**Kick-off: steering servo, 25 g class**

We sell small radio-controlled cars online and need a steering servo for them, fitted in new cars and sold singly as a spare. Plan for 100,000 a year. Returns in this class are mostly for stripped gears, water inside and torn leads, and each one eats the profit on several sales. The complete servo with its lead should cost us no more than US$3.00.

**Fit.** The car is fixed. Its tray leaves 39 × 17 mm for the body and 24 mm below the mounting face. Four 3 mm screws sit on a 46.4 × 8.4 mm pattern. The output shaft stands on the long centreline, 6.5 mm from the pattern's middle, and its tip is 14.6 mm above the mounting face. The lead leaves low at the end nearer the shaft, where 10 mm beyond the body is clear. The car's horn has a 15 mm arm and a socket 3.5 mm deep for the common 25-tooth spline, 5.9 mm over the tips, and is held by a 2.3 mm thread-forming screw. The receiver has three 0.64 mm pins at 2.54 mm pitch.

**Performance**
- Supply 6 V, at most 6 W.
- Stall torque 0.34 N·m. The servo must bear its own stall without damage.
- 60° in 0.12 s with the wheels off the ground.
- Pulses of 1 to 2 ms turn the horn through 90°.
- Mass 25 g with the lead.

**Use and abuse**
- Wet grass and puddles: IP44.
- A wheel jammed against a kerb for ten minutes must not burn anything out.
- Buyers turn the shaft by hand as far as it will go. That must not harm whatever senses its position.
- A 10 N pull on the lead must not reach its electrical joints.
- Our returns desk must be able to open a servo and close it again with ordinary hand tools.

Processes and suppliers are open.

## Design

**From the horn back to the motor**

At stall the horn pushes the steering link with 0.34 N·m / 15 mm = 23 N. The speed target is 500° a second, or 83 rpm. The $3 aim points to a brushed iron-core motor. A coreless or brushless one would answer faster, but costs more, and the brushless one needs more electronics. I take a round can of 12 × 15 mm: 18,000 rpm, 2.8 mN·m and 1 A at stall on 6 V. With 0.2 Ω in the bridge and lead added to its 6 Ω, it draws 0.97 A, or 5.8 W.

I assume 67% efficiency for the gears. Then 0.34 N·m asks for a ratio of about 187, while the speed allows no more than 18,000 / 83.3 = 216. I settle on 8:43 twice, 8:27 and 11:21, together 186:1. That gives 0.0028 × 6/6.2 × 186 × 0.67 = 0.338 N·m and 97 rpm.

Three stages would save a gear, but each would need about 5.7:1. Even in the full 17 mm width, the last wheel's teeth would then be about module 0.3. Mine are 0.6, and they already work near their limit.

**Four stages in a 38 mm case**

Set out in a row, the motor and four meshes take 6 + 3 × 7.65 + 9.5 + 6.6 = 45 mm. The tray's 39 mm leaves less than 37 inside the walls. So I fold the train back and forth over three parallel axes: the output, a middle pin 9.5 mm from it, and an outer pin 7.65 mm further on, directly above the motor. The motor stands upright at the end away from the shaft. The potentiometer lies under the gear deck on the output's axis, with the board below it.

The awkward spot is the outer pin, because the motor pinion turns right under it. Running the second gear on a longer motor shaft would put a slow gear on a shaft at 18,000 rpm. Instead a small hood on the deck bridges the pinion and carries the pin, and the second gear is hollowed to fit over it. The price is that the first gear must be slid in sideways under the hood before its pin goes in.

**What the teeth and pins bear**

The last mesh carries 0.34 N·m / 6.23 mm = 55 N. That load falls on the middle pin 6.35 mm from its lower seat and 4.95 mm from its upper one, which makes 152 N·mm. The third mesh, higher up, pushes the same way with 0.20 N·m / 5.9 mm = 34 N and adds 20 N·mm. Together that is about 1,000 MPa in a 1.2 mm pin. It has to be hardened steel.

Machined metal gears would be tougher, but three or four of them would not suit the cost aim. I mould the gears and choose materials so that like never runs on like: nylon for the first, acetal for the second and the output, and glass-filled PBT for the third, which works hardest. I estimate 85 MPa at its tooth roots at stall, against 130, and 65 to 70 in the acetal gears, against 90. The nylon first gear sees 55, about what damp nylon bears. These figures need a test. Only the motor pinion is metal, hobbed in brass, because it is pressed on a 1 mm shaft with little wall round it.

**The output shaft and its seal**

The output runs on a hollow stub of the deck below and in a bush in the top cover above, 7.9 mm apart at their middles. With the horn's load at the shaft's tip and the tooth's load adding up, the bush carries 23 × 14.5/7.9 + 55 × 2.35/7.9 = 59 N, or about 5.5 MPa on its 6 × 1.8 mm bearing length. Toward the third gear only 0.6 mm of that length is closed, which could see up to 16 MPa. Damp nylon yields at about 40 MPa, so a plain nylon bush won't be crushed, but its wear is to be tested. A ball bearing would cut the play, but it costs more and there is no place for it: the third gear passes less than 0.4 mm from the shaft up to 29 mm above the base, and the cover's boss ends at 31.5.

The bush also makes the seal possible. The O-ring's groove would be an undercut in a one-piece cover. As it is, the ring goes in from below and the bush closes the groove under it. The ring is squeezed 20%.

**Case**

A case split lengthwise would be simple to mould, but its seam would run through the shaft seal and both bearings. I split it across the shaft instead: a top cover with the mounting ears, a middle case with the deck, and a bottom cover. All three are moulded in PA6-GF30, which lets the walls stay about 1 mm thick. Laps with 0.03 mm of play line them up. Four 1.4 × 22 mm screws from below clamp all three and can be undone again, which welding would not allow. Each seam has a silicone gasket that passes inside the screws, so the screw holes need no seals.

At this volume moulds pay for themselves, and the design leans on them. The pins' seats and the gears' bores are moulded to size on core pins lapped after the first shots. Their limits, and those of the output's bearings, are tighter than for the rest of the mouldings.

**Sensing, control and a jammed wheel**

The potentiometer's flatted shaft keys straight into the output gear, so no extra gear adds play to the reading. Its 220° read with 10 bits gives steps of 0.21°. At the key, the sensor's shaft can lean 0.1 mm in its own bearing, while the output's bearings stop at 0.04 mm, or about 0.1 at their loosest limits, so it takes hardly any side load. A tab on the output gear meets ribs in the top cover at ±90°, inside the potentiometer's ±110°.

The controller drives the motor through a bridge of four transistors. When blocked, it gives full power for 1 s and a third for 9 s, then rests for 30 s: (6 × 1 + 2 × 9) / 40 = 0.6 W on average.

The lead is bought with its plug on. It enters through a grommet that grips the wires and has a flange behind the wall. All eight wires are soldered, as sockets would add cost and height.

**Putting it together**

1. First gear in sideways, then both pins.
2. Motor from below with its pinion on and a drop of glue against turning.
3. Potentiometer, already wired to the board, and its two screws.
4. Second gear, output gear, third gear, and grease.
5. Upper gasket, then the top cover with O-ring and bush already in it.
6. Board on its ledges, two wires to the motor, grommet into its notch.
7. Bottom cover with its gasket, four screws, label.

For service, the potentiometer's wires are 22 mm long, so the board can be laid beside the case once the motor's two wires are unsoldered.

**Against the brief**

- Body: met, 38 × 16 mm and 21 mm below the mounting face. The screw heads stay above the base.
- Screw pattern, shaft position, spline and plug: met as given. The spline is 3.9 mm long for the 3.5 mm socket, with a 2 mm hole for the horn's screw.
- Lead end: met. The grommet takes 5.6 of the 10 mm and the wires bend in the rest.
- Supply: 5.8 W calculated at stall. A motor winding 4% under its 6 Ω would pass the limit, so the motor's order must set a least resistance, and this is to be tested.
- Stall torque: 0.338 N·m calculated, so there is no margin, and the drag of the output's seal and bearings isn't counted. It hangs on the assumed efficiency and is to be tested. I expect to need a higher ratio, which costs speed, or another motor.
- Bearing its own stall: to be tested. The estimated margin is 1.5 on the third gear and 1.3 on the acetal ones. The first gear has none when damp, and needs a material that water weakens less.
- Speed: 0.103 s for 60° at full speed. Starting up must fit in the remaining 0.017 s. To be tested.
- Travel of 90° for 1 to 2 ms: met by the controller's scaling, inside the stops.
- Mass: 25 g estimated, 2 g of it the lead's wires. No margin, so it is to be weighed.
- IP44, the ten-minute jam and the 10 N pull: to be tested.
- Turning by hand: the angles suit, if the potentiometer is set to its centre at assembly. The stops act 20° before the potentiometer's ends. Whether the tab and ribs survive a hard twist has yet to be worked out.
- Opening and closing: met with a screwdriver, though the motor stays glued in.
- Cost: not costed, which needs suppliers' prices before release. The brushed motor, moulded gears, plain bearings and soldered wires serve it.

Two more weak spots stay open. There is no slip clutch, so a hard crash can load the teeth beyond stall and strip them. Does the car's linkage give way in a crash? If not, the servo needs a clutch. And with plain bearings and moulded gears I expect about 2° of free play at the horn, perhaps 3° with ordinary scatter. Please tell me whether the car steers well enough with that.

design.py (build123d, millimetres) builds the pieces and their assembly, and ends with product, the parts list, where each made piece names the folder of its shop programs. Its other words: bodies: what moves as one, the first standing still; joins: how the copies of a body hold; joints: a tree, each at 0 in the pose drawn; stops: copies that meet at the end of a range; couples: gears, screws, belts and cables; cables: drawn only; order: each copy with the way it comes from, and how far; show: about six seconds of the product at work; yearly: how many are made in a year; spec: the ratings, loads, sizes and flows of such a product; drives: what moves each axis; tools: tool points with their payload; tolerances: datums, sizes and fits that matter, by piece. Part 1 of 2:

FILE: design.py
"""Steering servo of the 25 g class: three case mouldings, four spur stages, motor, potentiometer and board.

Pieces are built in the servo's frame: X along the case toward the lead, Y across it, Z up the output shaft from the base.
"""
import math

from build123d import *


# Case
LENGTH, WIDTH, CORNER_R = 38, 16, 1
DRAFT = 0.5
SLOPE = math.tan(math.radians(DRAFT))
BASE_Z, LOWER_SEAM, UPPER_SEAM = 1.4, 2.8, 17.3
SHOULDER_Z, RIDGE_Z, RIDGE_X, EDGE_R = 27.3, 30.3, 10.6, 0.3
RIDGE_DROP = 0.9  # the ridge ends in a step at the motor's end
TOP_Z, PLATFORM_W, PLATFORM_X, PLATFORM_RAMP, PLATFORM_R = 31, 14.2, 14.6, 55, 0.25
BOSS_D, BOSS_Z = 13.2, 31.5
PAD_XS, PAD_Z, RECESS_Z, DIMPLE_D, DIMPLE = (-13.2, -3.2), 31.3, 31.1, 1.8, 0.3
LABEL_X, LABEL_L, LABEL_W, LABEL_R, LABEL_T, LABEL_GAP = -8.2, 7.8, 12.8, 0.7, 0.1, 0.15
EAR_Z, EAR_T, EAR_SPAN, EAR_R = 21, 2.5, 52, 0.6
EYE_X, EYE_Y, EYE_D, EYE_MOUTH = 23.2, 4.2, 4.4, 3.3
WALL, SIDE, RIB, LEAD_IN, FINE_LEAD = 1, 1.1, 0.9, 0.3, 0.15  # SIDE: the upright walls
ROOM_L, ROOM_W, ROOF_Z, VAULT_W = LENGTH - 2 * SIDE, WIDTH - 2 * SIDE, 29.9, 12.7  # inside the walls
LAP_GAP, LIP_T, LIP_H, SPIGOT_H = 0.03, 0.9, 2.4, 1.3  # snug laps, which line up the covers' seats and gaskets with the case
GASKET_W, GASKET_H, GASKET_FLAT, GASKET_NOSE = 0.5, 1, 0.2, 0.4  # it lies wholly under the wall that presses it
GROOVE_W, GROOVE_H = 0.6, 0.75  # the gasket is squeezed 25% and fills 84%
STEP_Z, DECK_UNDER, DECK_Z = UPPER_SEAM - GROOVE_H - RIB, 17, 17.8
SCREW_X, SCREW_Y, POST_R, NOTCH_R = 17.25, 6.25, 1.9, 1.9
SCREW_D, SCREW_L, SCREW_HEAD_D, SCREW_HEAD_H, SCREW_HOLE, PILOT_D = 1.4, 22, 2.7, 1.15, 1.6, 1.2
PILOT_END, TIP_ROOM = 26, 0.6  # the pilots also core out the corner posts; least room beyond a screw's point

# Gear train. A stage is its module, pressure angle, pinion and wheel. Each of those is its teeth, its profile shift,
# its tip diameter, and the diameter at which the flanks run into the round roots. The shifts leave 0.045 to 0.065 of backlash
STAGES = [(0.3, 20, (8, 0.45, 3.22, 2.2), (43, -0.75, 13.16, 12.28)),
          (0.3, 20, (8, 0.4, 3.2, 2.18), (43, -0.65, 13.18, 12.32)),
          (0.45, 25, (8, 0.22, 4.56, 3.16), (27, -0.8, 12.3, 11.1)),
          (0.6, 20, (11, -0.2, 7.7, 6.1), (21, -0.1, 13.22, 11.78))]
RATIOS = [wheel[0] / pinion[0] for *_, pinion, wheel in STAGES]
OUTPUT_X, OUTPUT_CENTRES, PIN_CENTRES = 6.5, 9.5, 7.65
MIDDLE_X = OUTPUT_X - OUTPUT_CENTRES
MOTOR_X = MIDDLE_X - PIN_CENTRES
END_PLAY, PASSING = 0.2, 0.4  # above each gear, which is drawn resting; between faces of gears that pass each other
PIN_D, PIN_TOP, MIDDLE_PIN_L, OUTER_PIN_L, PIN_LEAD = 1.2, 30.3, 16, 10, 0.2
PRESS_SEAT_D, SLIP_SEAT_D, GEAR_BORE = 1.19, 1.21, 1.22  # in the case, top cover and gears; moulded on core pins that are lapped to suit
PIN_BOSS_D, OUTER_BOSS_D, SEAT_LEAD, NEST_PLAY, NEST_DEPTH = 3, 2.5, 0.25, 0.3, 0.2
PINION_Z, PINION_W, PINION_BORE, PINION_CHAMFER = 17.75, 1.6, 1, 0.15
HOOD_D, HOOD_ROOF_D, HOOD_UNDER, HOOD_TOP, HOOD_BOSS_TOP, HOOD_MOUTH = 5.6, 3.8, 19.6, 20.4, 22.4, 0.9
GEAR1_HUB_H, GEAR1_W, GEAR2_W, GEAR3_W, LAST_MESH_W = 0.4, 1, 1.8, 3.3, 3.7  # face widths
GEAR1_Z = DECK_Z - NEST_DEPTH
GEAR2_Z = GEAR1_Z + GEAR1_HUB_H + GEAR1_W + PASSING
GEAR3_Z = GEAR2_Z + GEAR2_W + PASSING
GEAR3_WHEEL_Z = GEAR3_Z + LAST_MESH_W + PASSING
GEARS_TOP = GEAR3_WHEEL_Z + GEAR3_W
HAT_D, HAT_T, GEAR2_HUB_D = 7, 0.9, 4.8
GEAR3_DISH_D, GEAR3_DISH, GEAR3_ROOM_D = 4.4, 0.8, 13
SCAR_H, SCAR_W, WELL_D = 0.5, 1.6, 2  # room for gate scars: gear 2's dimples, a slot in the bush's seat, a well under gear 1
GATES, GEAR2_GATE_R, GEAR3_GATE_R = 3, 4.6, 3.1  # gears 2 and 3 are gated in a ring, off their thrust faces

# Output gear, its bush and its seal
OUTPUT_Z, SKIRT_D, SKIRT_H, OUTPUT_TOP = 19.6, 7.8, 1, GEAR3_Z + LAST_MESH_W
DISH_D, DISH = 8.6, 1
BUSH_BORE, SOCKET_D, JOURNAL_PLAY, STUB_TOP = 6, 5.2, 0.08, 22.6  # the two plain bearings; 0.05 of the play is left when hot
JOURNAL_D, STUB_D = BUSH_BORE - JOURNAL_PLAY, SOCKET_D - JOURNAL_PLAY
BUSH_Z, BUSH_L, BUSH_SEAT_D, BUSH_FLAT, BUSH_PRESS, BUSH_MOUTH = 28, 2, 8.4, 3.9, 0.02, 3
RELIEF_Z = GEARS_TOP + PASSING  # the bush and its boss give way to gear 3 up to here
SPLINE_TEETH, SPLINE_D, SPLINE_ROOT, SPLINE_Z, TIP_Z = 25, 5.9, 5.35, 31.7, 35.6  # 25T servo horn spline
HORN_PILOT, HORN_PILOT_DEPTH = 2, 6.5  # for a 2.3 mm thread-forming horn screw
TAB_W, TAB_R, TAB_TOP = 2, 5.5, BUSH_Z - 0.15  # its top meets the bush when the horn is pulled
STOP_Z, STOP_T = OUTPUT_TOP + PASSING, 2.4  # thick enough for the stalled motor
TRAVEL = 90
SEAL_BORE, SEAL_CORD, GLAND_D, GLAND_L, SHAFT_HOLE = 6, 0.8, 7.2, 1, 6.1  # squeezed 20%, fills 79%
GLAND_Z = BUSH_Z + BUSH_L
KEY_PLAY, CRUSH_D, CRUSH, CRUSH_PITCH, CRUSH_Z, CRUSH_RAMP = 0.2, 0.5, 0.025, 1.4, 24.3, 0.8  # for the potentiometer's shaft

# The train's fits are held closer than the rest of the mouldings: under and over the drawn size
PRESS_BAND, SLIP_BAND = [-0.045, 0.02], [-0.01, 0.055]
JOURNAL_BAND, BEARING_BAND, BUSH_BAND = [-0.05, 0.03], [-0.03, 0.05], [-0.045, 0.045]

# Motor, potentiometer and board
MOTOR_D, MOTOR_L, MOTOR_SHAFT, KNURL_D, NOSE_D, NOSE_H, TAIL_H = 12, 15, 1, 1.09, 4, 0.6, 0.7
PILOT_PLAY, MOTOR_GAP, MOTOR_ROOM, MOTOR_END_PLAY = 0.02, 0.02, 12.3, 0.1  # PILOT_PLAY: round the motor's nose and the potentiometer's collar
MOTOR_TAG_Y, MOTOR_TAG_L, MOTOR_RIB_Z, BULKHEAD_X = 3.8, 0.8, 6.5, MOTOR_X + MOTOR_D / 2 + RIB
POT_W, POT_H, POT_SHAFT, POT_FLATS, POT_TOP, POT_GAP = 10, 4.6, 3, 1.8, 26, 0.1
POT_COLLAR_D, POT_COLLAR_H, POT_PLAY, POT_FLOOR = 4, 0.5, 0.05, 1
POT_LUG_X, POT_LUG_W, POT_LUG_T, POT_SCREW_L, POT_RIB_Z = 7.4, 3.8, 1.2, 4, 14
POT_TAG_PITCH, POT_TAG_X, POT_TAG_L = 2.5, 4.2, 1.2
POT_Z = DECK_UNDER - POT_H
POT_PILOT_END = POT_Z + POT_SCREW_L + TIP_ROOM
POT_SCREWS = [(OUTPUT_X + side * POT_LUG_X, 0) for side in (1, -1)]
BOARD_Z, BOARD_T, BOARD_PLAY, BOARD_W, BOARD_NOTCH_R = 8.2, 0.8, 0.1, 13.5, 2.05
BOARD_X0, BOARD_X1 = BULKHEAD_X + BOARD_PLAY, 17.7
LEDGE_Y, LEDGE_XS = 5.7, [OUTPUT_X + side * (POT_W / 2 + POT_GAP + RIB / 2) for side in (-1, 1)]
BOARD_POST, BOARD_POST_TIP, BOARD_NIP = (1.6, 1.2), 0.3, 0.03
LEAD_PADS = [(13.1, k * 1.8) for k in (1, 0, -1)]  # ground, supply, signal
MOTOR_PADS = [(-2.4, side * 5.1) for side in (1, -1)]
POT_PADS = [(11, 2 + k * 2) for k in (-1, 0, 1)]
POT_LOOP_X, POT_LOOP_R = 3.4, 1.9  # the fold in the potentiometer's wires, which lets the board lie beside the case
WIRE_HOLE = 0.7

# Lead, grommet and plug
WIRE_D, MOTOR_WIRE_D, POT_WIRE_D = 1.3, 0.8, 0.6
CHANNEL_D, CHANNEL_WEB = 1.15, 0.5  # tight on the ribbon, to seal and hold it
NOTCH_W, NOTCH_H, SQUEEZE = 5.2, 2.6, 0.15
LEAD_Z = LOWER_SEAM + NOTCH_H / 2
GROMMET_X, GROMMET_L, GROMMET_ROOT, GROMMET_TIP = LENGTH / 2, 5.6, (6.2, 3.4), (5.5, 2.7)
FLANGE_W, FLANGE_T, FLANGE_RISE = 6.6, 0.8, 1.2  # it rises behind the wall, past the notch
PLUG_L, PLUG_W, PLUG_T, PLUG_PITCH, PLUG_KEY = 14, 8.1, 2.6, 2.54, 0.4  # servo plug, for 0.64 mm square pins
PLUG_RIB_X, PLUG_RIB = 1.5, (7.5, 0.5, 0.8)  # the key on the signal's side: its start; length, height and width
WAY_W, WAY_H, WAY_L, MOUTH_W = 1.9, 1.7, 13, 1
WINDOW_X0, WINDOW_X1, LATCH_W, LATCH_END = 4.8, 10.4, 1.2, 8.5
CRIMP_X = 2.5
PLUG_AT, PLUG_HEADING, PLUG_ROLL = (-25.4, -63.8, 3.6), -40, 38
LEAD_WAY = [((26.1, -2.6, 7.8), 0), ((23.5, 0.6, 6.8), 0), ((11, 5.5, 5), 25), ((-7, 16, 4), 70), ((-21.6, 26.8, 5.8), 105),
            ((-29.5, 30.4, 6.5), 65), ((-37, 30, 6.3), 15), ((-42.3, 21, 4.5), -15), ((-48.4, 12, 3), -80), ((-62, 7.4, 2.5), -140),
            ((-69.3, -0.7, 2.5), -165), ((-71, -16, 2.5), -190), ((-65.8, -31.3, 3), -200), ((-59.5, -40.5, 3.5), -180),
            ((-50.8, -47, 3.5), -160), ((-37.7, -54.2, 3.7), -135), ((-29, -60.7, 3.6), -128)]

UP = (Align.CENTER, Align.CENTER, Align.MIN)
# The gear pins' seats: place, mouth, floor
LOWER_SEATS = [(MIDDLE_X, GEAR1_Z - SCAR_H, PIN_TOP - MIDDLE_PIN_L), (MOTOR_X, HOOD_BOSS_TOP, PIN_TOP - OUTER_PIN_L)]
UPPER_SEATS = [(x, GEARS_TOP - dish + END_PLAY, PIN_TOP + 0.1) for x, dish in ((MIDDLE_X, GEAR3_DISH), (MOTOR_X, 0))]
SCREWS = [(sx * SCREW_X, sy * SCREW_Y) for sx in (1, -1) for sy in (1, -1)]


def level(z):
    return Plane.XY.offset(z)


def case_outline(z):
    """The plan of the case at a moulding's parting line, where it is widest."""
    with BuildSketch(level(z)) as outline:
        RectangleRounded(LENGTH, WIDTH, CORNER_R)
    return outline.sketch


def drafted(sketch, amount, angle=DRAFT):
    """The sketch drawn out along Z; it narrows on its way, or widens if the angle is negative."""
    with BuildPart() as prisms:
        for region in sketch.faces():
            with BuildPart() as prism:
                extrude(region, amount, dir=(0, 0, 1))
                sides = [face for face in prism.faces() if abs(face.normal_at().Z) < 0.5]
                draft(sides, level(region.center().Z), angle if amount > 0 else -angle)
    return prisms.part


def notched_block(z0, z1, length, width, radius):
    """A block that narrows from z0 to z1, and whose corners give way to the four screws."""
    with BuildPart() as block:
        with BuildSketch(level(z0)) as plan:
            Rectangle(length, width)
        with BuildSketch(level(z0)) as corners:
            with GridLocations(2 * (SCREW_X + radius), 2 * (SCREW_Y + radius), 2, 2):
                RectangleRounded(4 * radius, 4 * radius, radius)
        add(drafted(plan.sketch, z1 - z0))
        add(drafted(corners.sketch, z1 - z0, -DRAFT), mode=Mode.SUBTRACT)
    return block.part


def room_block(z0, z1, inset=0):
    return notched_block(z0, z1, ROOM_L - 2 * inset, ROOM_W - 2 * inset, POST_R + inset)


def seam_band(z, width):
    """The gasket's way round the spigot or the lip; it passes inside the screws."""
    with BuildSketch(level(z)) as band:
        for side, mode in ((-1, Mode.ADD), (1, Mode.SUBTRACT)):
            inset = LAP_GAP + (side * width - GROOVE_W) / 2
            radius = POST_R + inset
            with BuildSketch(mode=mode):
                Rectangle(ROOM_L - 2 * inset, ROOM_W - 2 * inset)
                with GridLocations(2 * (SCREW_X + radius), 2 * (SCREW_Y + radius), 2, 2):
                    RectangleRounded(4 * radius, 4 * radius, radius, mode=Mode.SUBTRACT)
    return band.sketch


def eased(block, end):
    """The block with the edges of its bottom (0) or top (-1) face rounded."""
    with BuildPart() as rounded:
        add(block)
        fillet(rounded.edges().group_by(Axis.Z)[end], EDGE_R)
    return rounded.part


def roof_profile(inset=0):
    """Side view of the top: shoulders, slopes and ridge. The step at the ridge's end shows outside only."""
    end, top, foot = LENGTH / 2 + 1, RIDGE_Z - inset, (RIDGE_X + ramp_run(RIDGE_DROP), RIDGE_Z - RIDGE_DROP)

    def slope(x, z):
        """Where the slope from the shoulder through that point begins, and where it would meet the ridge."""
        pitch = (z - SHOULDER_Z) / (LENGTH / 2 - x)
        eaves = SHOULDER_Z - pitch * (end - LENGTH / 2) - inset * math.hypot(1, pitch)
        return (end, eaves), (end - (top - eaves) / pitch, top)

    eaves, ridge = slope(*foot)
    motor_end = [ridge, eaves] if inset else [(RIDGE_X, top), foot, eaves]
    with BuildSketch(Plane.XZ) as profile:
        Polygon((-end, 0), (end, 0), *slope(RIDGE_X, RIDGE_Z), *[(-x, z) for x, z in motor_end], align=None)
    return profile.sketch


def ramp_run(rise):
    return rise / math.tan(math.radians(PLATFORM_RAMP))


def platform_profile(top, half, foot):
    """Side view of the raised platform, with a ramp at each end."""
    run = ramp_run(top - foot)
    with BuildSketch(Plane.XZ) as profile:
        Polygon((-half - run, foot), (half + run, foot), (half, top), (-half, top), align=None)
    return profile.sketch


def gear_outline(z, module, pressure_angle, teeth, shift, tip_d, form_d):
    """Involute teeth whose flanks run without a notch into fully round roots; the first tooth points along +X."""
    alpha, step = math.radians(pressure_angle), 2 * math.pi / teeth
    base_r = module * teeth / 2 * math.cos(alpha)

    def involute(angle):
        return math.tan(angle) - angle

    def half_tooth(r):
        return (math.pi / 2 + 2 * shift * math.tan(alpha)) / teeth + involute(alpha) - involute(math.acos(min(base_r / r, 1)))

    def polar(r, angle):
        return r * math.cos(angle), r * math.sin(angle), 0

    flank = [(form_d + (tip_d - form_d) * part) / 2 for part in (0, 0.1, 0.25, 0.45, 0.7, 1)]
    rising, falling = (Edge.make_spline([Vector(polar(r, side * half_tooth(r))) for r in flank[::-side]]) for side in (-1, 1))
    tip = Edge.make_three_point_arc(rising @ 1, (tip_d / 2, 0), falling @ 0)
    root = Edge.make_tangent_arc(falling @ 1, falling % 1, polar(form_d / 2, step - half_tooth(form_d / 2)))
    with BuildSketch(level(z)) as outline:
        add(Face(Wire([edge.rotate(Axis.Z, 360 * k / teeth) for k in range(teeth) for edge in (rising, tip, falling, root)])))
    return outline.sketch


def pinion_outline(stage, z):
    module, pressure_angle, pinion, _ = STAGES[stage]
    return gear_outline(z, module, pressure_angle, *pinion)


def wheel_outline(stage, z):
    module, pressure_angle, _, wheel = STAGES[stage]
    return gear_outline(z, module, pressure_angle, *wheel)


def bore(d, z0, z1, mouths=(), lead=LEAD_IN):
    """A hole along Z, with a lead-in at each of its ends that is named in mouths."""
    r = d / 2
    low = [(r + lead, z0), (r, z0 + lead)] if z0 in mouths else [(r, z0)]
    high = [(r, z1 - lead), (r + lead, z1)] if z1 in mouths else [(r, z1)]
    with BuildPart() as hole:
        with BuildSketch(Plane.XZ):
            Polygon((0, z0), *low, *high, (0, z1), align=None)
        revolve(axis=Axis.Z)
    return hole.part


def circles(builder, d, z):
    """The round edges of that diameter at that height."""
    return builder.edges().filter_by(GeomType.CIRCLE).filter_by(lambda e: abs(2 * e.radius - d) + abs(e.arc_center.Z - z) < 0.01)


def gear_room(swell=0):
    """The hollow of the top cover; swell grows it into the walls."""
    with BuildPart() as room:
        add(room_block(UPPER_SEAM, TOP_Z, -swell))
        extrude(roof_profile(WALL - swell), WIDTH, both=True, mode=Mode.INTERSECT)
        fillet(room.edges().filter_by(lambda e: e.bounding_box().min.Z > EAR_Z), EDGE_R)
        # The vault under the platform
        with BuildPart() as vault:
            extrude(platform_profile(ROOF_Z + swell, PLATFORM_X - 0.7 * WALL, EAR_Z), VAULT_W / 2 + swell, both=True)
            fillet(vault.edges().filter_by(lambda e: e.center().Z > EAR_Z + WALL), EDGE_R)
            add(room_block(UPPER_SEAM, TOP_Z, EDGE_R - swell), mode=Mode.INTERSECT)
    return room.part


def bush_plan(z, press=0):
    """The bush's outside, with the flat that clocks it."""
    with BuildSketch(level(z)) as plan:
        Circle((BUSH_SEAT_D + press) / 2)
        with Locations((BUSH_FLAT + press / 2, 0)):
            Rectangle(BUSH_SEAT_D, BUSH_SEAT_D, align=(Align.MIN, Align.CENTER), mode=Mode.SUBTRACT)
    return plan.sketch


def make_top_cover():
    with BuildPart() as cover:
        # Walls and sloping roof
        add(drafted(case_outline(EAR_Z), TOP_Z - EAR_Z))
        extrude(roof_profile(), WIDTH, both=True, mode=Mode.INTERSECT)
        fillet([e for e in cover.edges() if e.bounding_box().min.Z > SHOULDER_Z - 0.1 and (abs(e.center().Y) > 1 or abs(e.center().X) > PLATFORM_X)], EDGE_R)
        add(drafted(case_outline(EAR_Z), UPPER_SEAM - EAR_Z))
        # Platform, label pad and shaft boss
        with BuildPart() as platform:
            extrude(platform_profile(TOP_Z, PLATFORM_X, SHOULDER_Z), PLATFORM_W / 2, both=True)
            with BuildSketch(Plane.XZ):
                with Locations((PAD_XS[0], TOP_Z)):
                    Rectangle(PAD_XS[1] - PAD_XS[0], PAD_Z - TOP_Z, align=Align.MIN)
            extrude(amount=PLATFORM_W / 2, both=True)
            fillet([e for e in platform.edges() if e.center().Z > SHOULDER_Z and all(abs(e.center().X - x) > 0.01 for x in PAD_XS)], PLATFORM_R)
        with BuildSketch(level(RECESS_Z)):
            with Locations((LABEL_X, 0)):
                RectangleRounded(LABEL_L + 2 * LABEL_GAP, LABEL_W + 2 * LABEL_GAP, LABEL_R + LABEL_GAP)
        extrude(amount=PAD_Z - RECESS_Z, mode=Mode.SUBTRACT)
        with Locations((LABEL_X, 0, RECESS_Z - DIMPLE)):
            Cone(DIMPLE_D / 2 - DIMPLE, DIMPLE_D / 2, DIMPLE, align=UP, mode=Mode.SUBTRACT)
        with Locations((OUTPUT_X, 0, TOP_Z)):
            Cylinder(BOSS_D / 2, BOSS_Z - TOP_Z, align=UP)
        fillet(cover.edges().group_by(Axis.Z)[-1], EDGE_R)
        # Forked ears
        with BuildSketch(level(EAR_Z), mode=Mode.PRIVATE) as plan:
            RectangleRounded(EAR_SPAN, WIDTH, EAR_R)
        add(drafted(plan.sketch, EAR_T))
        with BuildSketch(level(EAR_Z)):
            with GridLocations(2 * EYE_X, 2 * EYE_Y, 2, 2):
                Circle(EYE_D / 2)
            with GridLocations(EAR_SPAN, 2 * EYE_Y, 2, 2):
                Rectangle(EAR_SPAN - 2 * EYE_X, EYE_MOUTH)
        extrude(amount=EAR_T, mode=Mode.SUBTRACT)
        fillet([e for e in cover.edges().filter_by(Axis.Z, tolerance=1) if abs(e.center().X) > EAR_SPAN / 2 - 0.1 and abs(e.center().Y) < EYE_Y + EYE_D / 2], EDGE_R)
        add(gear_room(), mode=Mode.SUBTRACT)
        # Stops for the output gear's tab
        with BuildSketch(level(STOP_Z)):
            with Locations((OUTPUT_X - TAB_W / 2, 0)):
                Rectangle(STOP_T, WIDTH - WALL, align=(Align.MAX, Align.CENTER))
        extrude(amount=ROOF_Z - STOP_Z)
        # Boss with the bush's seat, the seal's gland and the shaft's hole; it gives way to gear 3
        with Locations((OUTPUT_X, 0, BUSH_Z)):
            Cylinder(BUSH_SEAT_D / 2 + RIB, ROOF_Z - BUSH_Z, align=UP)
        with Locations((MIDDLE_X, 0)):
            add(bore(GEAR3_ROOM_D, STOP_Z, RELIEF_Z), mode=Mode.SUBTRACT)
        with Locations((OUTPUT_X, 0)):
            add(bore(BUSH_SEAT_D + 2 * LEAD_IN, STOP_Z, BUSH_Z), mode=Mode.SUBTRACT)
            add(drafted(bush_plan(BUSH_Z, 2 * FINE_LEAD), FINE_LEAD, 45), mode=Mode.SUBTRACT)
            add(bore(GLAND_D, GLAND_Z, GLAND_Z + GLAND_L, [GLAND_Z], lead=0.1), mode=Mode.SUBTRACT)
            add(bore(SHAFT_HOLE, GLAND_Z + GLAND_L, BOSS_Z), mode=Mode.SUBTRACT)
        extrude(bush_plan(BUSH_Z).moved(Pos(OUTPUT_X, 0)), BUSH_L, mode=Mode.SUBTRACT)
        # A slot in the seat's flat clears the bush's gate scar
        with Locations((OUTPUT_X + BUSH_FLAT, 0, BUSH_Z)):
            Box(2 * SCAR_H, SCAR_W, BUSH_L, align=UP, mode=Mode.SUBTRACT)
        # Blind seats for the gear pins' upper ends
        for (x, mouth, floor), boss_d in zip(UPPER_SEATS, (PIN_BOSS_D, OUTER_BOSS_D)):
            with Locations((x, 0, mouth)):
                Cylinder(boss_d / 2, ROOF_Z - mouth, align=UP)
            with Locations((x, 0)):
                add(bore(SLIP_SEAT_D, mouth, floor, [mouth], lead=SEAT_LEAD), mode=Mode.SUBTRACT)
        # Pilots for the case screws
        with Locations(*SCREWS):
            add(bore(PILOT_D, UPPER_SEAM, PILOT_END, [UPPER_SEAM]), mode=Mode.SUBTRACT)
    return cover.part


def make_bush():
    """The output's upper bearing and the floor of the seal's gland. Below its closed top it gives way to gear 3"""
    with BuildPart() as bush:
        extrude(bush_plan(0, BUSH_PRESS), BUSH_L)
        chamfer(bush.edges().group_by(Axis.Z)[-1], FINE_LEAD)
        add(bore(BUSH_BORE + BUSH_PRESS, 0, BUSH_L, [0], lead=0.2), mode=Mode.SUBTRACT)  # the press closes it to size
        with BuildSketch():
            with Locations((-OUTPUT_CENTRES, 0)):
                Circle(GEAR3_ROOM_D / 2)
            Rectangle(BUSH_SEAT_D, BUSH_MOUTH, align=(Align.MAX, Align.CENTER))
        extrude(amount=RELIEF_Z - BUSH_Z, mode=Mode.SUBTRACT)
    return bush.part


def hood_bore():
    """The seat of the motor's nose, a full ring in the deck, and above it the room for the pinion."""
    with BuildPart() as seat:
        with Locations((MOTOR_X, 0)):
            add(bore(NOSE_D + PILOT_PLAY, DECK_UNDER, HOOD_UNDER, [DECK_UNDER], lead=FINE_LEAD))
    return seat.part


def grommet_notch():
    """The notch in the end wall, with a lead-in on each side of its mouth."""
    half = NOTCH_W / 2
    side = [(half + FINE_LEAD, LOWER_SEAM), (half, LOWER_SEAM + FINE_LEAD), (half, LOWER_SEAM + NOTCH_H)]
    with BuildPart() as notch:
        with BuildSketch(Plane.YZ.offset(LENGTH / 2)):
            Polygon(*side, *[(-y, z) for y, z in reversed(side)], align=None)
        extrude(amount=1.5 * WALL, both=True)
    return notch.part


def make_middle_case():
    spigot_top = UPPER_SEAM + SPIGOT_H
    with BuildPart() as case:
        # Walls, and the spigot whose top is the gear deck
        add(drafted(case_outline(LOWER_SEAM), UPPER_SEAM - LOWER_SEAM))
        add(room_block(UPPER_SEAM, DECK_Z, LAP_GAP))
        chamfer(case.edges().group_by(Axis.Z)[-1], FINE_LEAD)
        # A rim round each end of the deck locates the top cover; gear 1 slides in between them
        with BuildPart() as rims:
            add(room_block(UPPER_SEAM, spigot_top, LAP_GAP))
            chamfer(rims.edges().group_by(Axis.Z)[-1], LEAD_IN)
            add(room_block(spigot_top, UPPER_SEAM, LAP_GAP + LIP_T), mode=Mode.SUBTRACT)
            with Locations((MIDDLE_X, 0, UPPER_SEAM)):
                Box(ROOM_W, WIDTH, SPIGOT_H, align=UP, mode=Mode.SUBTRACT)
        extrude(seam_band(UPPER_SEAM, GROOVE_W), -GROOVE_H, dir=(0, 0, 1), mode=Mode.SUBTRACT)
        outside = case.part
        add(eased(room_block(LOWER_SEAM, STEP_Z), -1), mode=Mode.SUBTRACT)
        add(room_block(STEP_Z, DECK_UNDER, LAP_GAP + LIP_T), mode=Mode.SUBTRACT)
        with Locations((MOTOR_X, 0)):
            add(bore(MOTOR_ROOM, STEP_Z, DECK_UNDER), mode=Mode.SUBTRACT)
        # Ribs under the deck: bulkhead, motor ribs, potentiometer fence and board ledges
        across, rib_l = WIDTH - WALL, (WIDTH - WALL) / 2 - LEDGE_Y
        with BuildPart():
            with BuildSketch(level(DECK_UNDER), mode=Mode.PRIVATE) as plan:
                with Locations((BULKHEAD_X - (RIB + 0.1) / 2 - 0.1, 0)):
                    Rectangle(RIB + 0.3, across)
            add(drafted(plan.sketch, BOARD_Z - 0.5 - DECK_UNDER))
            with BuildSketch(level(DECK_UNDER), mode=Mode.PRIVATE) as plan:
                with Locations((MOTOR_X, 0)):
                    Rectangle(RIB + 0.1, across)
                    Rectangle(LENGTH / 2 - WALL / 2 + MOTOR_X, RIB + 0.1, align=(Align.MAX, Align.CENTER))
            add(drafted(plan.sketch, MOTOR_RIB_Z - DECK_UNDER))
            with BuildSketch(level(DECK_UNDER), mode=Mode.PRIVATE) as plan:
                with Locations(*[(x, side * (LEDGE_Y + rib_l / 2)) for x in LEDGE_XS for side in (1, -1)]):
                    Rectangle(RIB + 0.1, rib_l)
            add(drafted(plan.sketch, BOARD_Z + BOARD_T - DECK_UNDER))
            with BuildSketch(level(DECK_UNDER), mode=Mode.PRIVATE) as plan:
                with Locations(*[(x, 0) for x in (*LEDGE_XS, OUTPUT_X)]):
                    Rectangle(RIB + 0.1, across)
            add(drafted(plan.sketch, POT_RIB_Z - DECK_UNDER))
            with Locations(*[(x, y, POT_Z + POT_LUG_T) for x, y in POT_SCREWS]):
                Cone(POST_R, POST_R + 0.1, POT_H - POT_LUG_T, align=UP)
            with Locations((MIDDLE_X, 0, POT_Z + POT_LUG_T)):
                Cone(PIN_BOSS_D / 2 - 0.05, PIN_BOSS_D / 2, POT_H - POT_LUG_T, align=UP)
            add(outside, mode=Mode.INTERSECT)
            # Pockets for the motor and the potentiometer
            with BuildSketch(level(DECK_UNDER), mode=Mode.PRIVATE) as plan:
                with Locations((MOTOR_X, 0)):
                    Circle(MOTOR_D / 2 + MOTOR_GAP)
                with Locations((OUTPUT_X, 0)):
                    Rectangle(POT_W + 2 * POT_GAP, POT_W + 2 * POT_GAP)
            add(drafted(plan.sketch, MOTOR_RIB_Z - DECK_UNDER, -DRAFT), mode=Mode.SUBTRACT)
            with Locations((MOTOR_X, 0, MOTOR_RIB_Z)):
                Cone(MOTOR_D / 2 + 0.5, MOTOR_D / 2, 1.2, align=UP, mode=Mode.SUBTRACT)
        # On the deck: the output's stub with its ribs, and the hood, open toward gear 1, which carries the outer pin
        with BuildPart():
            with Locations((OUTPUT_X, 0, DECK_Z)):
                Cylinder(STUB_D / 2, STUB_TOP - DECK_Z, align=UP)
            chamfer(edges().group_by(Axis.Z)[-1], LEAD_IN)
        with Locations((OUTPUT_X, 0, DECK_Z)):
            Box(RIB, ROOM_W - SIDE, spigot_top - DECK_Z, align=UP)
        with BuildSketch(level(DECK_Z)):
            with Locations((MOTOR_X, 0)):
                Circle(HOOD_D / 2)
            with Locations((MOTOR_X + HOOD_MOUTH, 0)):
                Rectangle(HOOD_D, HOOD_D, align=(Align.MIN, Align.CENTER), mode=Mode.SUBTRACT)
            with Locations((MOTOR_X, 0)):
                Circle(HOOD_ROOF_D / 2)
        extrude(amount=HOOD_TOP - DECK_Z)
        with Locations((MOTOR_X, 0, HOOD_TOP)):
            Cylinder(PIN_BOSS_D / 2, HOOD_BOSS_TOP - HOOD_TOP, align=UP)
        add(hood_bore(), mode=Mode.SUBTRACT)
        # The nest that centres gear 1's hub until the pin is in, the well for its gate scar, and the pins' seats
        with Locations((MIDDLE_X, 0)):
            add(bore(PIN_BOSS_D + NEST_PLAY, GEAR1_Z, DECK_Z, [DECK_Z], lead=0.1), mode=Mode.SUBTRACT)
            add(bore(WELL_D, GEAR1_Z - SCAR_H, GEAR1_Z, [GEAR1_Z]), mode=Mode.SUBTRACT)
        for x, mouth, floor in LOWER_SEATS:
            with Locations((x, 0)):
                add(bore(PRESS_SEAT_D, floor, mouth, [mouth], lead=SEAT_LEAD), mode=Mode.SUBTRACT)
        # The potentiometer's collar sits in line with the stub, its shaft passes free, and a screw holds each lug
        with Locations((OUTPUT_X, 0)):
            add(bore(POT_COLLAR_D + PILOT_PLAY, DECK_UNDER, DECK_UNDER + POT_COLLAR_H + 0.05, [DECK_UNDER], lead=FINE_LEAD), mode=Mode.SUBTRACT)
            add(bore(POT_SHAFT + 0.3, DECK_UNDER, STUB_TOP), mode=Mode.SUBTRACT)
        with Locations(*POT_SCREWS):
            add(bore(PILOT_D, POT_Z + POT_LUG_T, POT_PILOT_END, [POT_Z + POT_LUG_T], lead=FINE_LEAD), mode=Mode.SUBTRACT)
        # Drafted screw holes
        height = UPPER_SEAM - LOWER_SEAM
        with Locations(*[(x, y, LOWER_SEAM) for x, y in SCREWS]):
            Cone(SCREW_HOLE / 2 + height * 1.1 * SLOPE, SCREW_HOLE / 2, height, align=UP, mode=Mode.SUBTRACT)
        add(grommet_notch(), mode=Mode.SUBTRACT)
    return case.part


def make_bottom_cover():
    lip_top = LOWER_SEAM + LIP_H
    with BuildPart() as cover:
        # Rim, and the base between the screw heads' notches
        add(drafted(case_outline(LOWER_SEAM), BASE_Z - LOWER_SEAM))
        inset = (LOWER_SEAM - BASE_Z) * SLOPE
        add(notched_block(BASE_Z, 0, LENGTH - 2 * inset, WIDTH - 2 * inset, NOTCH_R))
        fillet(cover.edges().group_by(Axis.Z)[0], EDGE_R)
        # Lip inside the middle case, and the gasket's groove round it
        add(room_block(LOWER_SEAM, lip_top, LAP_GAP))
        chamfer(cover.edges().group_by(Axis.Z)[-1], LEAD_IN)
        extrude(seam_band(LOWER_SEAM, GROOVE_W), -GROOVE_H, dir=(0, 0, 1), mode=Mode.SUBTRACT)
        add(eased(room_block(lip_top, WALL, LAP_GAP + LIP_T), 0), mode=Mode.SUBTRACT)
        with Locations((MOTOR_X, 0)):
            add(bore(MOTOR_ROOM, DECK_UNDER - MOTOR_L - LEAD_IN, lip_top), mode=Mode.SUBTRACT)
        with Locations((LENGTH / 2 - WALL, 0, LOWER_SEAM)):
            Box(3 * WALL, FLANGE_W + 2 * FINE_LEAD, LIP_H, align=UP, mode=Mode.SUBTRACT)
        # Posts whose crush tips clamp the board's edges on its ledges, and the pad behind the motor
        posts, post_top = [(x, side * (LEDGE_Y + 0.4)) for x in LEDGE_XS for side in (1, -1)], BOARD_Z - BOARD_POST_TIP
        with BuildSketch(level(WALL), mode=Mode.PRIVATE) as plan:
            with Locations(*posts):
                Rectangle(*BOARD_POST)
        add(drafted(plan.sketch, post_top - WALL))
        with Locations(*[(x, y, post_top) for x, y in posts]):
            Cone(0.5, 0.2, BOARD_POST_TIP + BOARD_NIP, align=UP)
        with BuildSketch(level(WALL)):
            with Locations((MOTOR_X, 0)):
                Circle(NOSE_D / 2)
                Circle(NOSE_D / 2 - RIB, mode=Mode.SUBTRACT)
        extrude(amount=DECK_UNDER - MOTOR_L - TAIL_H - MOTOR_END_PLAY - WALL)
        # Screw holes
        with Locations(*SCREWS):
            add(bore(SCREW_HOLE, BASE_Z, LOWER_SEAM), mode=Mode.SUBTRACT)
    return cover.part


def make_gasket():
    """For both seams, as moulded: a band that tapers to a sealing flat above and below."""
    waist, taper = GASKET_H / 2 - GASKET_NOSE, math.degrees(math.atan2((GASKET_W - GASKET_FLAT) / 2, GASKET_NOSE))
    with BuildPart() as gasket:
        extrude(seam_band(0, GASKET_W), waist, both=True)
        for side in (1, -1):
            add(drafted(seam_band(side * waist, GASKET_W), side * GASKET_NOSE, taper))
    return gasket.part


def make_pinion():
    tip_d = STAGES[0][2][2]
    with BuildPart() as pinion:
        extrude(pinion_outline(0, 0), PINION_W)
        with BuildSketch(Plane.XZ):
            for z, inward in ((0, 1), (PINION_W, -1)):
                Polygon((tip_d / 2 - PINION_CHAMFER, z), (tip_d / 2 + PINION_CHAMFER, z), (tip_d / 2 + PINION_CHAMFER, z + inward * 2 * PINION_CHAMFER), align=None)
        revolve(axis=Axis.Z, mode=Mode.SUBTRACT)
        Hole(PINION_BORE / 2)
    return pinion.part


def make_gear_1():
    pinion_z, top = GEAR1_HUB_H + GEAR1_W, GEAR3_Z - GEAR1_Z
    with BuildPart() as gear:
        Cylinder(PIN_BOSS_D / 2, GEAR1_HUB_H, align=UP)
        extrude(wheel_outline(0, GEAR1_HUB_H), GEAR1_W)
        extrude(pinion_outline(1, pinion_z), top - pinion_z)
        add(bore(GEAR_BORE, 0, top, [top], lead=PIN_LEAD), mode=Mode.SUBTRACT)
    return gear.part


def make_gear_2():
    seat, pinion_z, top = HOOD_BOSS_TOP - GEAR2_Z, OUTPUT_TOP - GEAR2_Z, GEARS_TOP - GEAR2_Z
    with BuildPart() as gear:
        extrude(wheel_outline(1, 0), GEAR2_W)
        # The hat covers the hood over the motor pinion, and rests on the hood's boss
        with Locations((0, 0, GEAR2_W)):
            Cylinder(HAT_D / 2, seat + HAT_T - GEAR2_W, align=UP)
        fillet(gear.edges().group_by(Axis.Z)[-1], 0.5)
        Cylinder(GEAR2_HUB_D / 2, pinion_z, align=UP)
        fillet(circles(gear, HAT_D, GEAR2_W) + circles(gear, GEAR2_HUB_D, seat + HAT_T), 0.2)
        extrude(pinion_outline(2, pinion_z), top - pinion_z)
        brim = HOOD_TOP + LEAD_IN - GEAR2_Z
        add(bore(HOOD_D + PASSING, 0, brim, [0]), mode=Mode.SUBTRACT)
        add(bore(PIN_BOSS_D + PASSING, brim, seat, [brim]), mode=Mode.SUBTRACT)
        add(bore(GEAR_BORE, seat, top, [seat]), mode=Mode.SUBTRACT)
        # Dimples keep the gate scars off gear 1's wheel
        with PolarLocations(GEAR2_GATE_R, GATES):
            add(bore(SCAR_W, 0, SCAR_H, [0], lead=FINE_LEAD), mode=Mode.SUBTRACT)
    return gear.part


def make_gear_3():
    wheel_z, top = GEAR3_WHEEL_Z - GEAR3_Z, GEARS_TOP - GEAR3_Z
    with BuildPart() as gear:
        extrude(pinion_outline(3, 0), wheel_z)
        extrude(wheel_outline(2, wheel_z), GEAR3_W)
        add(bore(GEAR3_DISH_D, top - GEAR3_DISH, top, [top]), mode=Mode.SUBTRACT)
        fillet(circles(gear, GEAR3_DISH_D, top - GEAR3_DISH), EDGE_R)
        add(bore(GEAR_BORE, 0, top - GEAR3_DISH), mode=Mode.SUBTRACT)
    return gear.part


def pot_key(z, play=0):
    with BuildSketch(level(z)) as key:
        Circle((POT_SHAFT + play) / 2)
        Rectangle(POT_SHAFT + 1, POT_FLATS + play, mode=Mode.INTERSECT)
    return key.sketch


def make_output_gear():
    wheel_top, spline_z, tip = OUTPUT_TOP - OUTPUT_Z, SPLINE_Z - OUTPUT_Z, TIP_Z - OUTPUT_Z
    seat, web, journal_z = STUB_TOP - OUTPUT_Z, wheel_top - DISH, TAB_TOP - OUTPUT_Z
    with BuildPart() as gear:
        # Dished wheel with a skirt below
        extrude(wheel_outline(3, SKIRT_H), wheel_top - SKIRT_H)
        add(bore(DISH_D, web, wheel_top, [wheel_top]), mode=Mode.SUBTRACT)
        Cylinder(SKIRT_D / 2, SKIRT_H, align=UP)
        fillet(circles(gear, DISH_D, web), EDGE_R)
        # Drafted hub, parallel journal for the bush and the seal, and stop tab
        with BuildSketch(Plane.XZ):
            Polygon((0, web), (JOURNAL_D / 2 + (journal_z - web) * 1.2 * SLOPE, web), (JOURNAL_D / 2, journal_z),
                    (JOURNAL_D / 2, spline_z), (0, spline_z), align=None)
        revolve(axis=Axis.Z)
        with BuildSketch(level(web), mode=Mode.PRIVATE) as tab:
            Rectangle(TAB_R, TAB_W, align=(Align.MIN, Align.CENTER))
            Circle(TAB_R, mode=Mode.INTERSECT)
        add(drafted(tab.sketch, TAB_TOP - OUTPUT_Z - web))
        # Spline, with a lead-in for the horn
        with BuildPart():
            with BuildSketch(level(spline_z), mode=Mode.PRIVATE) as spline:
                corners = [(-0.42, SPLINE_ROOT), (-0.08, SPLINE_D), (0.08, SPLINE_D), (0.42, SPLINE_ROOT)]
                Polygon(*[Vector(d / 2, 0).rotate(Axis.Z, (k + part) * 360 / SPLINE_TEETH) for k in range(SPLINE_TEETH) for part, d in corners], align=None)
            add(drafted(spline.sketch, tip - spline_z))
            with Locations((0, 0, spline_z)):
                Cone(SPLINE_ROOT / 2 + 0.05 + tip - spline_z, SPLINE_ROOT / 2 + 0.05, tip - spline_z, align=UP, mode=Mode.INTERSECT)
        add(bore(HORN_PILOT, tip - HORN_PILOT_DEPTH, tip, [tip], lead=FINE_LEAD), mode=Mode.SUBTRACT)
        # Socket on the deck's stub
        add(bore(SOCKET_D, 0, seat, [0], lead=0.2), mode=Mode.SUBTRACT)
        # Key for the potentiometer, with a lead-in
        key_end, rib_z = POT_TOP + 0.5 - OUTPUT_Z, CRUSH_Z - OUTPUT_Z
        extrude(pot_key(seat, KEY_PLAY), key_end - seat, mode=Mode.SUBTRACT)
        add(drafted(pot_key(seat, KEY_PLAY + 2 * LEAD_IN), LEAD_IN, 45), mode=Mode.SUBTRACT)
        # Four short, ramped ribs take up the play at the shaft's tip; they go on with about 20 N
        with Locations((0, 0, rib_z)), GridLocations(CRUSH_PITCH, POT_FLATS + CRUSH_D - 2 * CRUSH, 2, 2):
            Cylinder(CRUSH_D / 2, key_end - rib_z, align=UP)
            Cone(0.1, CRUSH_D / 2, CRUSH_RAMP, align=(Align.CENTER, Align.CENTER, Align.MAX))
    return gear.part


def ribbon_section(x):
    """The grommet's channel: three cores side by side, and the web between them."""
    with BuildSketch(Plane.YZ.offset(x)) as section:
        with GridLocations(WIRE_D, 0, 3, 1):
            Circle(CHANNEL_D / 2)
        Rectangle(2 * WIRE_D, CHANNEL_WEB)
    return section.sketch


def make_grommet():
    with BuildPart() as grommet:
        for x, (width, thickness) in ((0, GROMMET_ROOT), (GROMMET_L, GROMMET_TIP)):
            with BuildSketch(Plane.YZ.offset(x)):
                RectangleRounded(width, thickness, 0.4)
        loft()
        # Neck in the case wall and flange behind it
        with BuildSketch(Plane.YZ):
            Rectangle(NOTCH_W + 2 * SQUEEZE, NOTCH_H + 2 * SQUEEZE)
        extrude(amount=-SIDE)
        with BuildSketch(Plane.YZ.offset(-SIDE)):
            with Locations((0, FLANGE_RISE / 2)):
                Rectangle(FLANGE_W, NOTCH_H + 2 * SQUEEZE + FLANGE_RISE)
        extrude(amount=-FLANGE_T)
        extrude(ribbon_section(0), GROMMET_L, both=True, mode=Mode.SUBTRACT)
    return grommet.part


def make_label():
    with BuildPart() as label:
        with BuildSketch():
            RectangleRounded(LABEL_L, LABEL_W, LABEL_R)
        extrude(amount=LABEL_T)
    return label.part


def make_board():
    """The bare board. It is fitted parts down, so its y is the servo's -Y."""
    with BuildPart() as board:
        with BuildSketch():
            with Locations(((BOARD_X0 + BOARD_X1) / 2, 0)):
                Rectangle(BOARD_X1 - BOARD_X0, BOARD_W)
            with Locations(*[(SCREW_X + BOARD_NOTCH_R, side * (SCREW_Y + BOARD_NOTCH_R)) for side in (1, -1)]):
                RectangleRounded(4 * BOARD_NOTCH_R, 4 * BOARD_NOTCH_R, BOARD_NOTCH_R, mode=Mode.SUBTRACT)
            with Locations(*[(x, -y) for x, y in LEAD_PADS + MOTOR_PADS + POT_PADS]):
                Circle(WIRE_HOLE / 2, mode=Mode.SUBTRACT)
        extrude(amount=BOARD_T)
    return board.part


def make_motor():
    with BuildPart() as motor:
        with Locations((0, 0, -MOTOR_L)):
            Cylinder(MOTOR_D / 2, MOTOR_L, align=UP)
        fillet(motor.edges().group_by(Axis.Z)[-1], 0.6)
        with Locations((0, 0, -MOTOR_L - TAIL_H)):
            Cylinder(NOSE_D / 2, TAIL_H + MOTOR_L + NOSE_H, align=UP)
        with Locations(*[(0, side * MOTOR_TAG_Y, -MOTOR_L - MOTOR_TAG_L) for side in (1, -1)]):
            Box(0.3, 1.4, MOTOR_TAG_L, align=UP)
        add(bore(MOTOR_SHAFT + 0.04, -MOTOR_L - MOTOR_END_PLAY, NOSE_H), mode=Mode.SUBTRACT)
    return motor.part


def make_motor_rotor():
    with BuildPart() as rotor:
        with Locations((0, 0, -MOTOR_L)):
            Cylinder(MOTOR_SHAFT / 2, MOTOR_L + PINION_Z + PINION_W - DECK_UNDER, align=UP)
        # Straight knurl under the pinion, at the diameter of its crests
        with Locations((0, 0, PINION_Z - DECK_UNDER)):
            Cylinder(KNURL_D / 2, PINION_W, align=UP)
        chamfer(rotor.edges().group_by(Axis.Z)[-1], 0.1)
    return rotor.part


def make_potentiometer():
    with BuildPart() as pot:
        with BuildSketch():
            RectangleRounded(POT_W, POT_W, 1)
        extrude(amount=POT_H)
        chamfer(pot.edges().group_by(Axis.Z)[-1], LEAD_IN)
        with BuildSketch():
            SlotCenterToCenter(2 * POT_LUG_X, POT_LUG_W)
            with GridLocations(2 * POT_LUG_X, 0, 2, 1):
                Circle(SCREW_HOLE / 2, mode=Mode.SUBTRACT)
        extrude(amount=POT_LUG_T)
        Cylinder(POT_COLLAR_D / 2, POT_H + POT_COLLAR_H, align=UP)
        with Locations(*[(POT_TAG_X, k * POT_TAG_PITCH, -POT_TAG_L) for k in (-1, 0, 1)]):
            Box(0.3, 1, POT_TAG_L, align=UP)
        add(bore(POT_SHAFT + POT_PLAY, POT_FLOOR, POT_H + POT_COLLAR_H), mode=Mode.SUBTRACT)
    return pot.part


def make_potentiometer_shaft():
    foot, shoulder = POT_FLOOR + 0.1, STUB_TOP - PASSING - POT_Z
    with BuildPart() as shaft:
        with Locations((0, 0, foot)):
            Cylinder(POT_SHAFT / 2, shoulder - foot, align=UP)
        extrude(pot_key(shoulder), POT_TOP - POT_Z - shoulder)
        chamfer(shaft.edges().group_by(Axis.Z)[-1], LEAD_IN)
    return shaft.part


def make_pin(length):
    with BuildPart() as pin:
        Cylinder(PIN_D / 2, length, align=UP)
        chamfer(pin.edges().filter_by(GeomType.CIRCLE), PIN_LEAD)
    return pin.part


def make_screw(length):
    """Thread-forming pan head screw with a cross recess."""
    point = 0.8 * SCREW_D
    with BuildPart() as screw:
        Cylinder(SCREW_HEAD_D / 2, SCREW_HEAD_H, align=UP)
        fillet(screw.edges().group_by(Axis.Z)[-1], 0.45)
        with Locations((0, 0, point - length)):
            Cylinder(SCREW_D / 2, length - point, align=UP)
        with Locations((0, 0, -length)):
            Cone(0.15, SCREW_D / 2, point, align=UP)
        with BuildPart(mode=Mode.SUBTRACT):
            with Locations((0, 0, SCREW_HEAD_H - 0.8)):
                Cone(0.25, 0.75, 0.8, align=UP)
            with BuildSketch():
                Rectangle(SCREW_HEAD_D, 0.35)
                Rectangle(0.35, SCREW_HEAD_D)
            extrude(amount=SCREW_HEAD_H, mode=Mode.INTERSECT)
    return screw.part


def make_o_ring(inside, cord):
    with BuildPart() as ring:
        Torus((inside + cord) / 2, cord / 2)
    return ring.part


def make_plug():
    """Along x from the wires' end to the mouths; the latches are on top."""
    ways, skin = [k * PLUG_PITCH for k in (-1, 0, 1)], (PLUG_T - WAY_H) / 2
    with BuildPart() as plug:
        Box(PLUG_L, PLUG_W, PLUG_T, align=(Align.MIN, Align.CENTER, Align.CENTER))
        chamfer(plug.edges().filter_by(Axis.X).group_by(Axis.Z)[0], PLUG_KEY)
        with Locations((PLUG_RIB_X, PLUG_W / 2)):
            Box(*PLUG_RIB, align=(Align.MIN, Align.MIN, Align.MAX))
        with Locations(*[(0, y) for y in ways]):
            Box(WAY_L, WAY_W, WAY_H, align=(Align.MIN, Align.CENTER, Align.CENTER), mode=Mode.SUBTRACT)
            Box(PLUG_L, MOUTH_W, MOUTH_W, align=(Align.MIN, Align.CENTER, Align.CENTER), mode=Mode.SUBTRACT)
        chamfer([e for hole in plug.faces().sort_by(Axis.X)[-1].inner_wires() for e in hole.edges()], 0.4)
        with BuildSketch(level(WAY_H / 2)):
            with Locations(*[(WINDOW_X0, y) for y in ways]):
                Rectangle(WINDOW_X1 - WINDOW_X0, WAY_W, align=(Align.MIN, Align.CENTER))
            with Locations((WINDOW_X0, 0)):
                Rectangle(1.2, 2 * PLUG_PITCH, align=(Align.MIN, Align.CENTER))
            with Locations(*[(WINDOW_X0, y) for y in ways]):
                Rectangle(LATCH_END - WINDOW_X0, LATCH_W, align=(Align.MIN, Align.CENTER), mode=Mode.SUBTRACT)
        extrude(amount=skin, mode=Mode.SUBTRACT)
        # Barbs behind the contacts
        for y in ways:
            with BuildSketch(Plane.XZ.offset(-y)):
                Polygon((LATCH_END - 1.5, WAY_H / 2), (LATCH_END, WAY_H / 2 - 0.4), (LATCH_END, WAY_H / 2), align=None)
            extrude(amount=LATCH_W / 2, both=True)
    return plug.part


def make_contact():
    play = 0.05
    box_x, size = LATCH_END + play, WAY_H - 2 * play
    along = (Align.MIN, Align.CENTER, Align.CENTER)
    with BuildPart() as contact:
        with Locations((box_x, 0)):
            Box(WAY_L - play - box_x, size, size, align=along)
            Box(WAY_L, 0.7, 0.7, align=along, mode=Mode.SUBTRACT)
        with Locations((CRIMP_X, 0, 0.1 - size / 2)):
            Box(box_x - CRIMP_X, 1, 0.2, align=along)
        with Locations((CRIMP_X, 0)):
            Box(1.5, size, size, align=along)
        with Locations((CRIMP_X + 2.2, 0, 0.5 - size / 2)):
            Box(2, 1.3, 1, align=along)
    return contact.part


SERVO = Location((0, 0, WIDTH / 2), (90, 0, 0))
PLUG = Location(PLUG_AT) * Rot(0, 0, PLUG_HEADING) * Rot(PLUG_ROLL, 0, 0)
SHAFT, BASEWARD = [0, -1, 0], [0, 1, 0]


def place(x=0, y=0, z=0, turn=0, flip=0):
    return SERVO * Location((x, y, z), (flip, 0, turn))

def point(x, y, z, frame=SERVO):
    return [round(v, 3) for v in (frame * Pos(x, y, z)).position]


def way(x, y, z, frame=SERVO):
    return [round(v, 3) for v in (frame * Pos(x, y, z)).position - frame.position]


def meshed(stage, wheel_turn, toward):
    """The turn at which a stage's pinion meshes with its wheel; toward is the pinion's direction from the wheel."""
    pinion, wheel = (gear[0] for gear in STAGES[stage][2:])
    return (toward + 180 - (0.5 - (toward - wheel_turn) * wheel / 360) * 360 / pinion) % (360 / pinion)


GEAR3_TURN = meshed(3, 0, 180)
GEAR2_TURN = meshed(2, GEAR3_TURN, 180)
GEAR1_TURN = meshed(1, GEAR2_TURN, 0)
PINION_TURN = meshed(0, GEAR1_TURN, 180)


def lead_wire(k, pad, colour):
    """One core of the ribbon, from its pad through the grommet to its contact; k is 1 for the brown one."""
    through = [(point(*pad, BOARD_Z), way(0, 0, -1)),
               (point(GROMMET_X - SIDE - FLANGE_T + 0.5, k * WIRE_D, LEAD_Z), way(1, 0, 0)),
               (point(GROMMET_X + GROMMET_L, k * WIRE_D, LEAD_Z), way(1, 0, 0))]
    middles = [Vector(point(GROMMET_X + GROMMET_L, 0, LEAD_Z)), *[Vector(at) for at, _ in LEAD_WAY], PLUG.position]
    for before, here, after, (_, roll) in zip(middles, middles[1:], middles[2:], LEAD_WAY):
        heading = ((here - before).normalized() + (after - here).normalized()).normalized()
        left = Vector(0, 0, 1).cross(heading).normalized()
        across = heading.cross(left) * math.cos(math.radians(roll)) + left * math.sin(math.radians(roll))
        through.append((list(here + across * k * WIRE_D), list(heading)))
    through.append((point(CRIMP_X, -k * PLUG_PITCH, 0, PLUG), way(1, 0, 0, PLUG)))
    return {"d": WIRE_D, "finish": f"{colour} plastic", "through": [["case", at, heading] for at, heading in through]}


def motor_wire(pad, colour):
    x, y = pad
    low, bend = DECK_UNDER - MOTOR_L - 0.6 * MOTOR_TAG_L, 3
    return {"d": MOTOR_WIRE_D, "finish": f"{colour} plastic", "through": [
        ["case", point(MOTOR_X + 0.15, math.copysign(MOTOR_TAG_Y, y), low), way(1, 0, 0)], ["case", point(x - bend, y, low), way(1, 0, 0)],
        ["case", point(x, y, low + bend), way(0, 0, 1)], ["case", point(x, y, BOARD_Z), way(0, 0, 1)]]}


def pot_wire(k, pad, colour):
    """From its tag along the potentiometer's back, round the fold, and back to its pad: 22 mm."""
    (x, y), tag_y, top = pad, k * POT_TAG_PITCH, BOARD_Z + BOARD_T
    out_z, back_z = POT_Z - POT_WIRE_D / 2 - 0.1, top + POT_LOOP_R
    across = math.sqrt(4 * POT_LOOP_R**2 - (out_z - back_z) ** 2)
    through = [((OUTPUT_X + POT_TAG_X - 0.15, tag_y, out_z), (-1, 0, 0)), ((POT_LOOP_X, tag_y, out_z), (-1, 0, 0)),
               ((POT_LOOP_X - POT_LOOP_R, tag_y + across / 2, (out_z + back_z) / 2), Vector(0, across, back_z - out_z).normalized()),
               ((POT_LOOP_X, tag_y + across, back_z), (1, 0, 0)), ((x - POT_LOOP_R, y, back_z), (1, 0, 0)), ((x, y, top), (0, 0, -1))]
    return {"d": POT_WIRE_D, "finish": f"{colour} plastic", "through": [["case", point(*at), way(*heading)] for at, heading in through]}


if __name__ == "__main__":
    case_screw, pot_screw, gasket, contact = make_screw(SCREW_L), make_screw(POT_SCREW_L), make_gasket(), make_contact()
    assembly = Compound(children=[
        place() * make_middle_case(),  # Middle case-1
        place() * make_top_cover(),  # Top cover-1
        place() * make_bottom_cover(),  # Bottom cover-1
        place(OUTPUT_X, 0, OUTPUT_Z) * make_output_gear(),  # Output gear-1
        place(MIDDLE_X, 0, GEAR3_Z, GEAR3_TURN) * make_gear_3(),  # Third gear-1
        place(MOTOR_X, 0, GEAR2_Z, GEAR2_TURN) * make_gear_2(),  # Second gear-1
        place(MIDDLE_X, 0, GEAR1_Z, GEAR1_TURN) * make_gear_1(),  # First gear-1
        place(MOTOR_X, 0, PINION_Z, PINION_TURN) * make_pinion(),  # Motor pinion-1
        place(MIDDLE_X, 0, PIN_TOP - MIDDLE_PIN_L) * make_pin(MIDDLE_PIN_L),  # Middle pin-1
        place(MOTOR_X, 0, PIN_TOP - OUTER_PIN_L) * make_pin(OUTER_PIN_L),  # Outer pin-1
        place(MOTOR_X, 0, DECK_UNDER) * make_motor(),  # Motor-1
        place(MOTOR_X, 0, DECK_UNDER) * make_motor_rotor(),  # Motor rotor-1
        place(OUTPUT_X, 0, POT_Z) * make_potentiometer(),  # Potentiometer-1
        place(OUTPUT_X, 0, POT_Z) * make_potentiometer_shaft(),  # Potentiometer shaft-1
        *[place(x, y, POT_Z, flip=180) * pot_screw for x, y in POT_SCREWS],  # Potentiometer screw
        place(0, 0, BOARD_Z + BOARD_T, flip=180) * make_board(),  # Control board-1
        place(OUTPUT_X, 0, BUSH_Z) * make_bush(),  # Output bush-1
        place(OUTPUT_X, 0, GLAND_Z + GLAND_L / 2) * make_o_ring(SEAL_BORE, SEAL_CORD),  # Shaft seal-1
        place(GROMMET_X, 0, LEAD_Z) * make_grommet(),  # Grommet-1
        place(LABEL_X, 0, RECESS_Z) * make_label(),  # Label-1
        *[place(x, y, BASE_Z, flip=180) * case_screw for x, y in SCREWS],  # Case screw
        *[place(0, 0, seam - GROOVE_H + GASKET_H / 2) * gasket for seam in (UPPER_SEAM, LOWER_SEAM)],  # Case gasket
        PLUG * make_plug(),  # Plug housing-1
        *[PLUG * Pos(0, k * PLUG_PITCH) * contact for k in (-1, 0, 1)],  # Plug contact
    ])

MOTOR = "brushed DC motor 1215, can 12 x 15, knurled shaft 1, 6 V, 18000 rpm, stall 2.8 mN m at 1 A"
POT = "servo potentiometer 10 mm, 5k linear, 220 degrees, flatted shaft 3, two lugs"
LEAD_PLUG = "servo lead 3 x 26 AWG for supply and signal, with keyed plug, 3 ways at 2.54 mm, 6 V 3 A"
MOTOR_RPM, MOTOR_STALL, EFFICIENCY, HORN_ARM = 18000, 0.0028, 0.67, 15  # N m; of the four meshes together; mm
MOTOR_OHMS, FEED_OHMS, RATIO = 6, 0.2, math.prod(RATIOS)  # FEED_OHMS: the bridge and the lead; 186:1
STALL = round(MOTOR_STALL * MOTOR_OHMS / (MOTOR_OHMS + FEED_OHMS) * RATIO * EFFICIENCY, 2)  # 0.34 N m
SPEED = round(6 * MOTOR_RPM / RATIO)  # 580 degrees a second


def hinge(name, x, z, **more):
    return {"name": name, "type": "hinge", "on": "case", "moves": name, "at": point(x, 0, z), "axis": SHAFT, **more}


def mesh(stage, follows, drive, between):
    return {"follows": follows, "drive": drive, "ratio": -RATIOS[stage], "between": between}


def band(x, z, d, size):
    """The limits of a bore or journal whose axis stands at x."""
    return {"at": [x, d / 2, z], "size": size}


def put(copies, direction, travel):
    return {"put": copies, "from": direction, "travel": travel}


product = {
    "name": "RC steering servo, 25 g class",
    "yearly": 100000,
    "pieces": {
        "Middle case": {"folder": "middle_case", "material": "PA6-GF30", "finish": "#232326 plastic"},
        "Top cover": {"folder": "top_cover", "material": "PA6-GF30", "finish": "#232326 plastic"},
        "Bottom cover": {"folder": "bottom_cover", "material": "PA6-GF30", "finish": "#232326 plastic"},
        "Output gear": {"folder": "output_gear", "material": "acetal (POM)", "finish": "#ddd7c0 plastic"},
        "Third gear": {"folder": "third_gear", "material": "PBT-GF30", "finish": "#eeebe0 plastic"},
        "Second gear": {"folder": "second_gear", "material": "acetal (POM)", "finish": "#f4f4f0 plastic"},
        "First gear": {"folder": "first_gear", "material": "PA6", "finish": "#eeebe0 plastic"},
        "Output bush": {"folder": "output_bush", "material": "PA6", "finish": "#eeebe0 plastic"},
        "Motor pinion": {"folder": "motor_pinion", "material": "brass C360", "finish": "brass"},
        "Control board": {"folder": "control_board", "material": "FR4", "finish": "green plastic"},
        "Grommet": {"folder": "grommet", "material": "TPE", "finish": "black rubber"},
        "Case gasket": {"folder": "case_gasket", "material": "silicone", "finish": "black rubber"},
        "Label": {"folder": "label", "material": "PET", "finish": "white plastic"},
        "Middle pin": {"bought": "hardened and ground pin 1.2 h6 x 16, steel", "material": "hardened steel, 60 HRC", "finish": "ground steel", "grams": 0.14},
        "Outer pin": {"bought": "hardened and ground pin 1.2 h6 x 10, steel", "material": "hardened steel, 60 HRC", "finish": "ground steel", "grams": 0.09},
        "Motor": {"bought": MOTOR, "material": "steel, nickel plated", "finish": "nickel", "grams": 6.9},
        "Motor rotor": {"bought": MOTOR, "material": "stainless steel", "finish": "steel", "grams": 0.1},
        "Potentiometer": {"bought": POT, "material": "PBT-GF30", "finish": "#2f4f8f plastic", "grams": 0.9},
        "Potentiometer shaft": {"bought": POT, "material": "brass", "finish": "nickel", "grams": 0.7},
        "Potentiometer screw": {"bought": "TAPPING 1.4x4", "finish": "zinc steel"},
        "Case screw": {"bought": "TAPPING 1.4x22", "finish": "blackened steel"},
        "Shaft seal": {"bought": "ORING 6x0.8", "material": "rubber NBR", "finish": "black rubber"},
        "Plug housing": {"bought": LEAD_PLUG, "material": "PBT", "finish": "#38383b plastic", "grams": 0.25},
        "Plug contact": {"bought": LEAD_PLUG, "material": "phosphor bronze", "finish": "nickel", "grams": 0.07},
    },
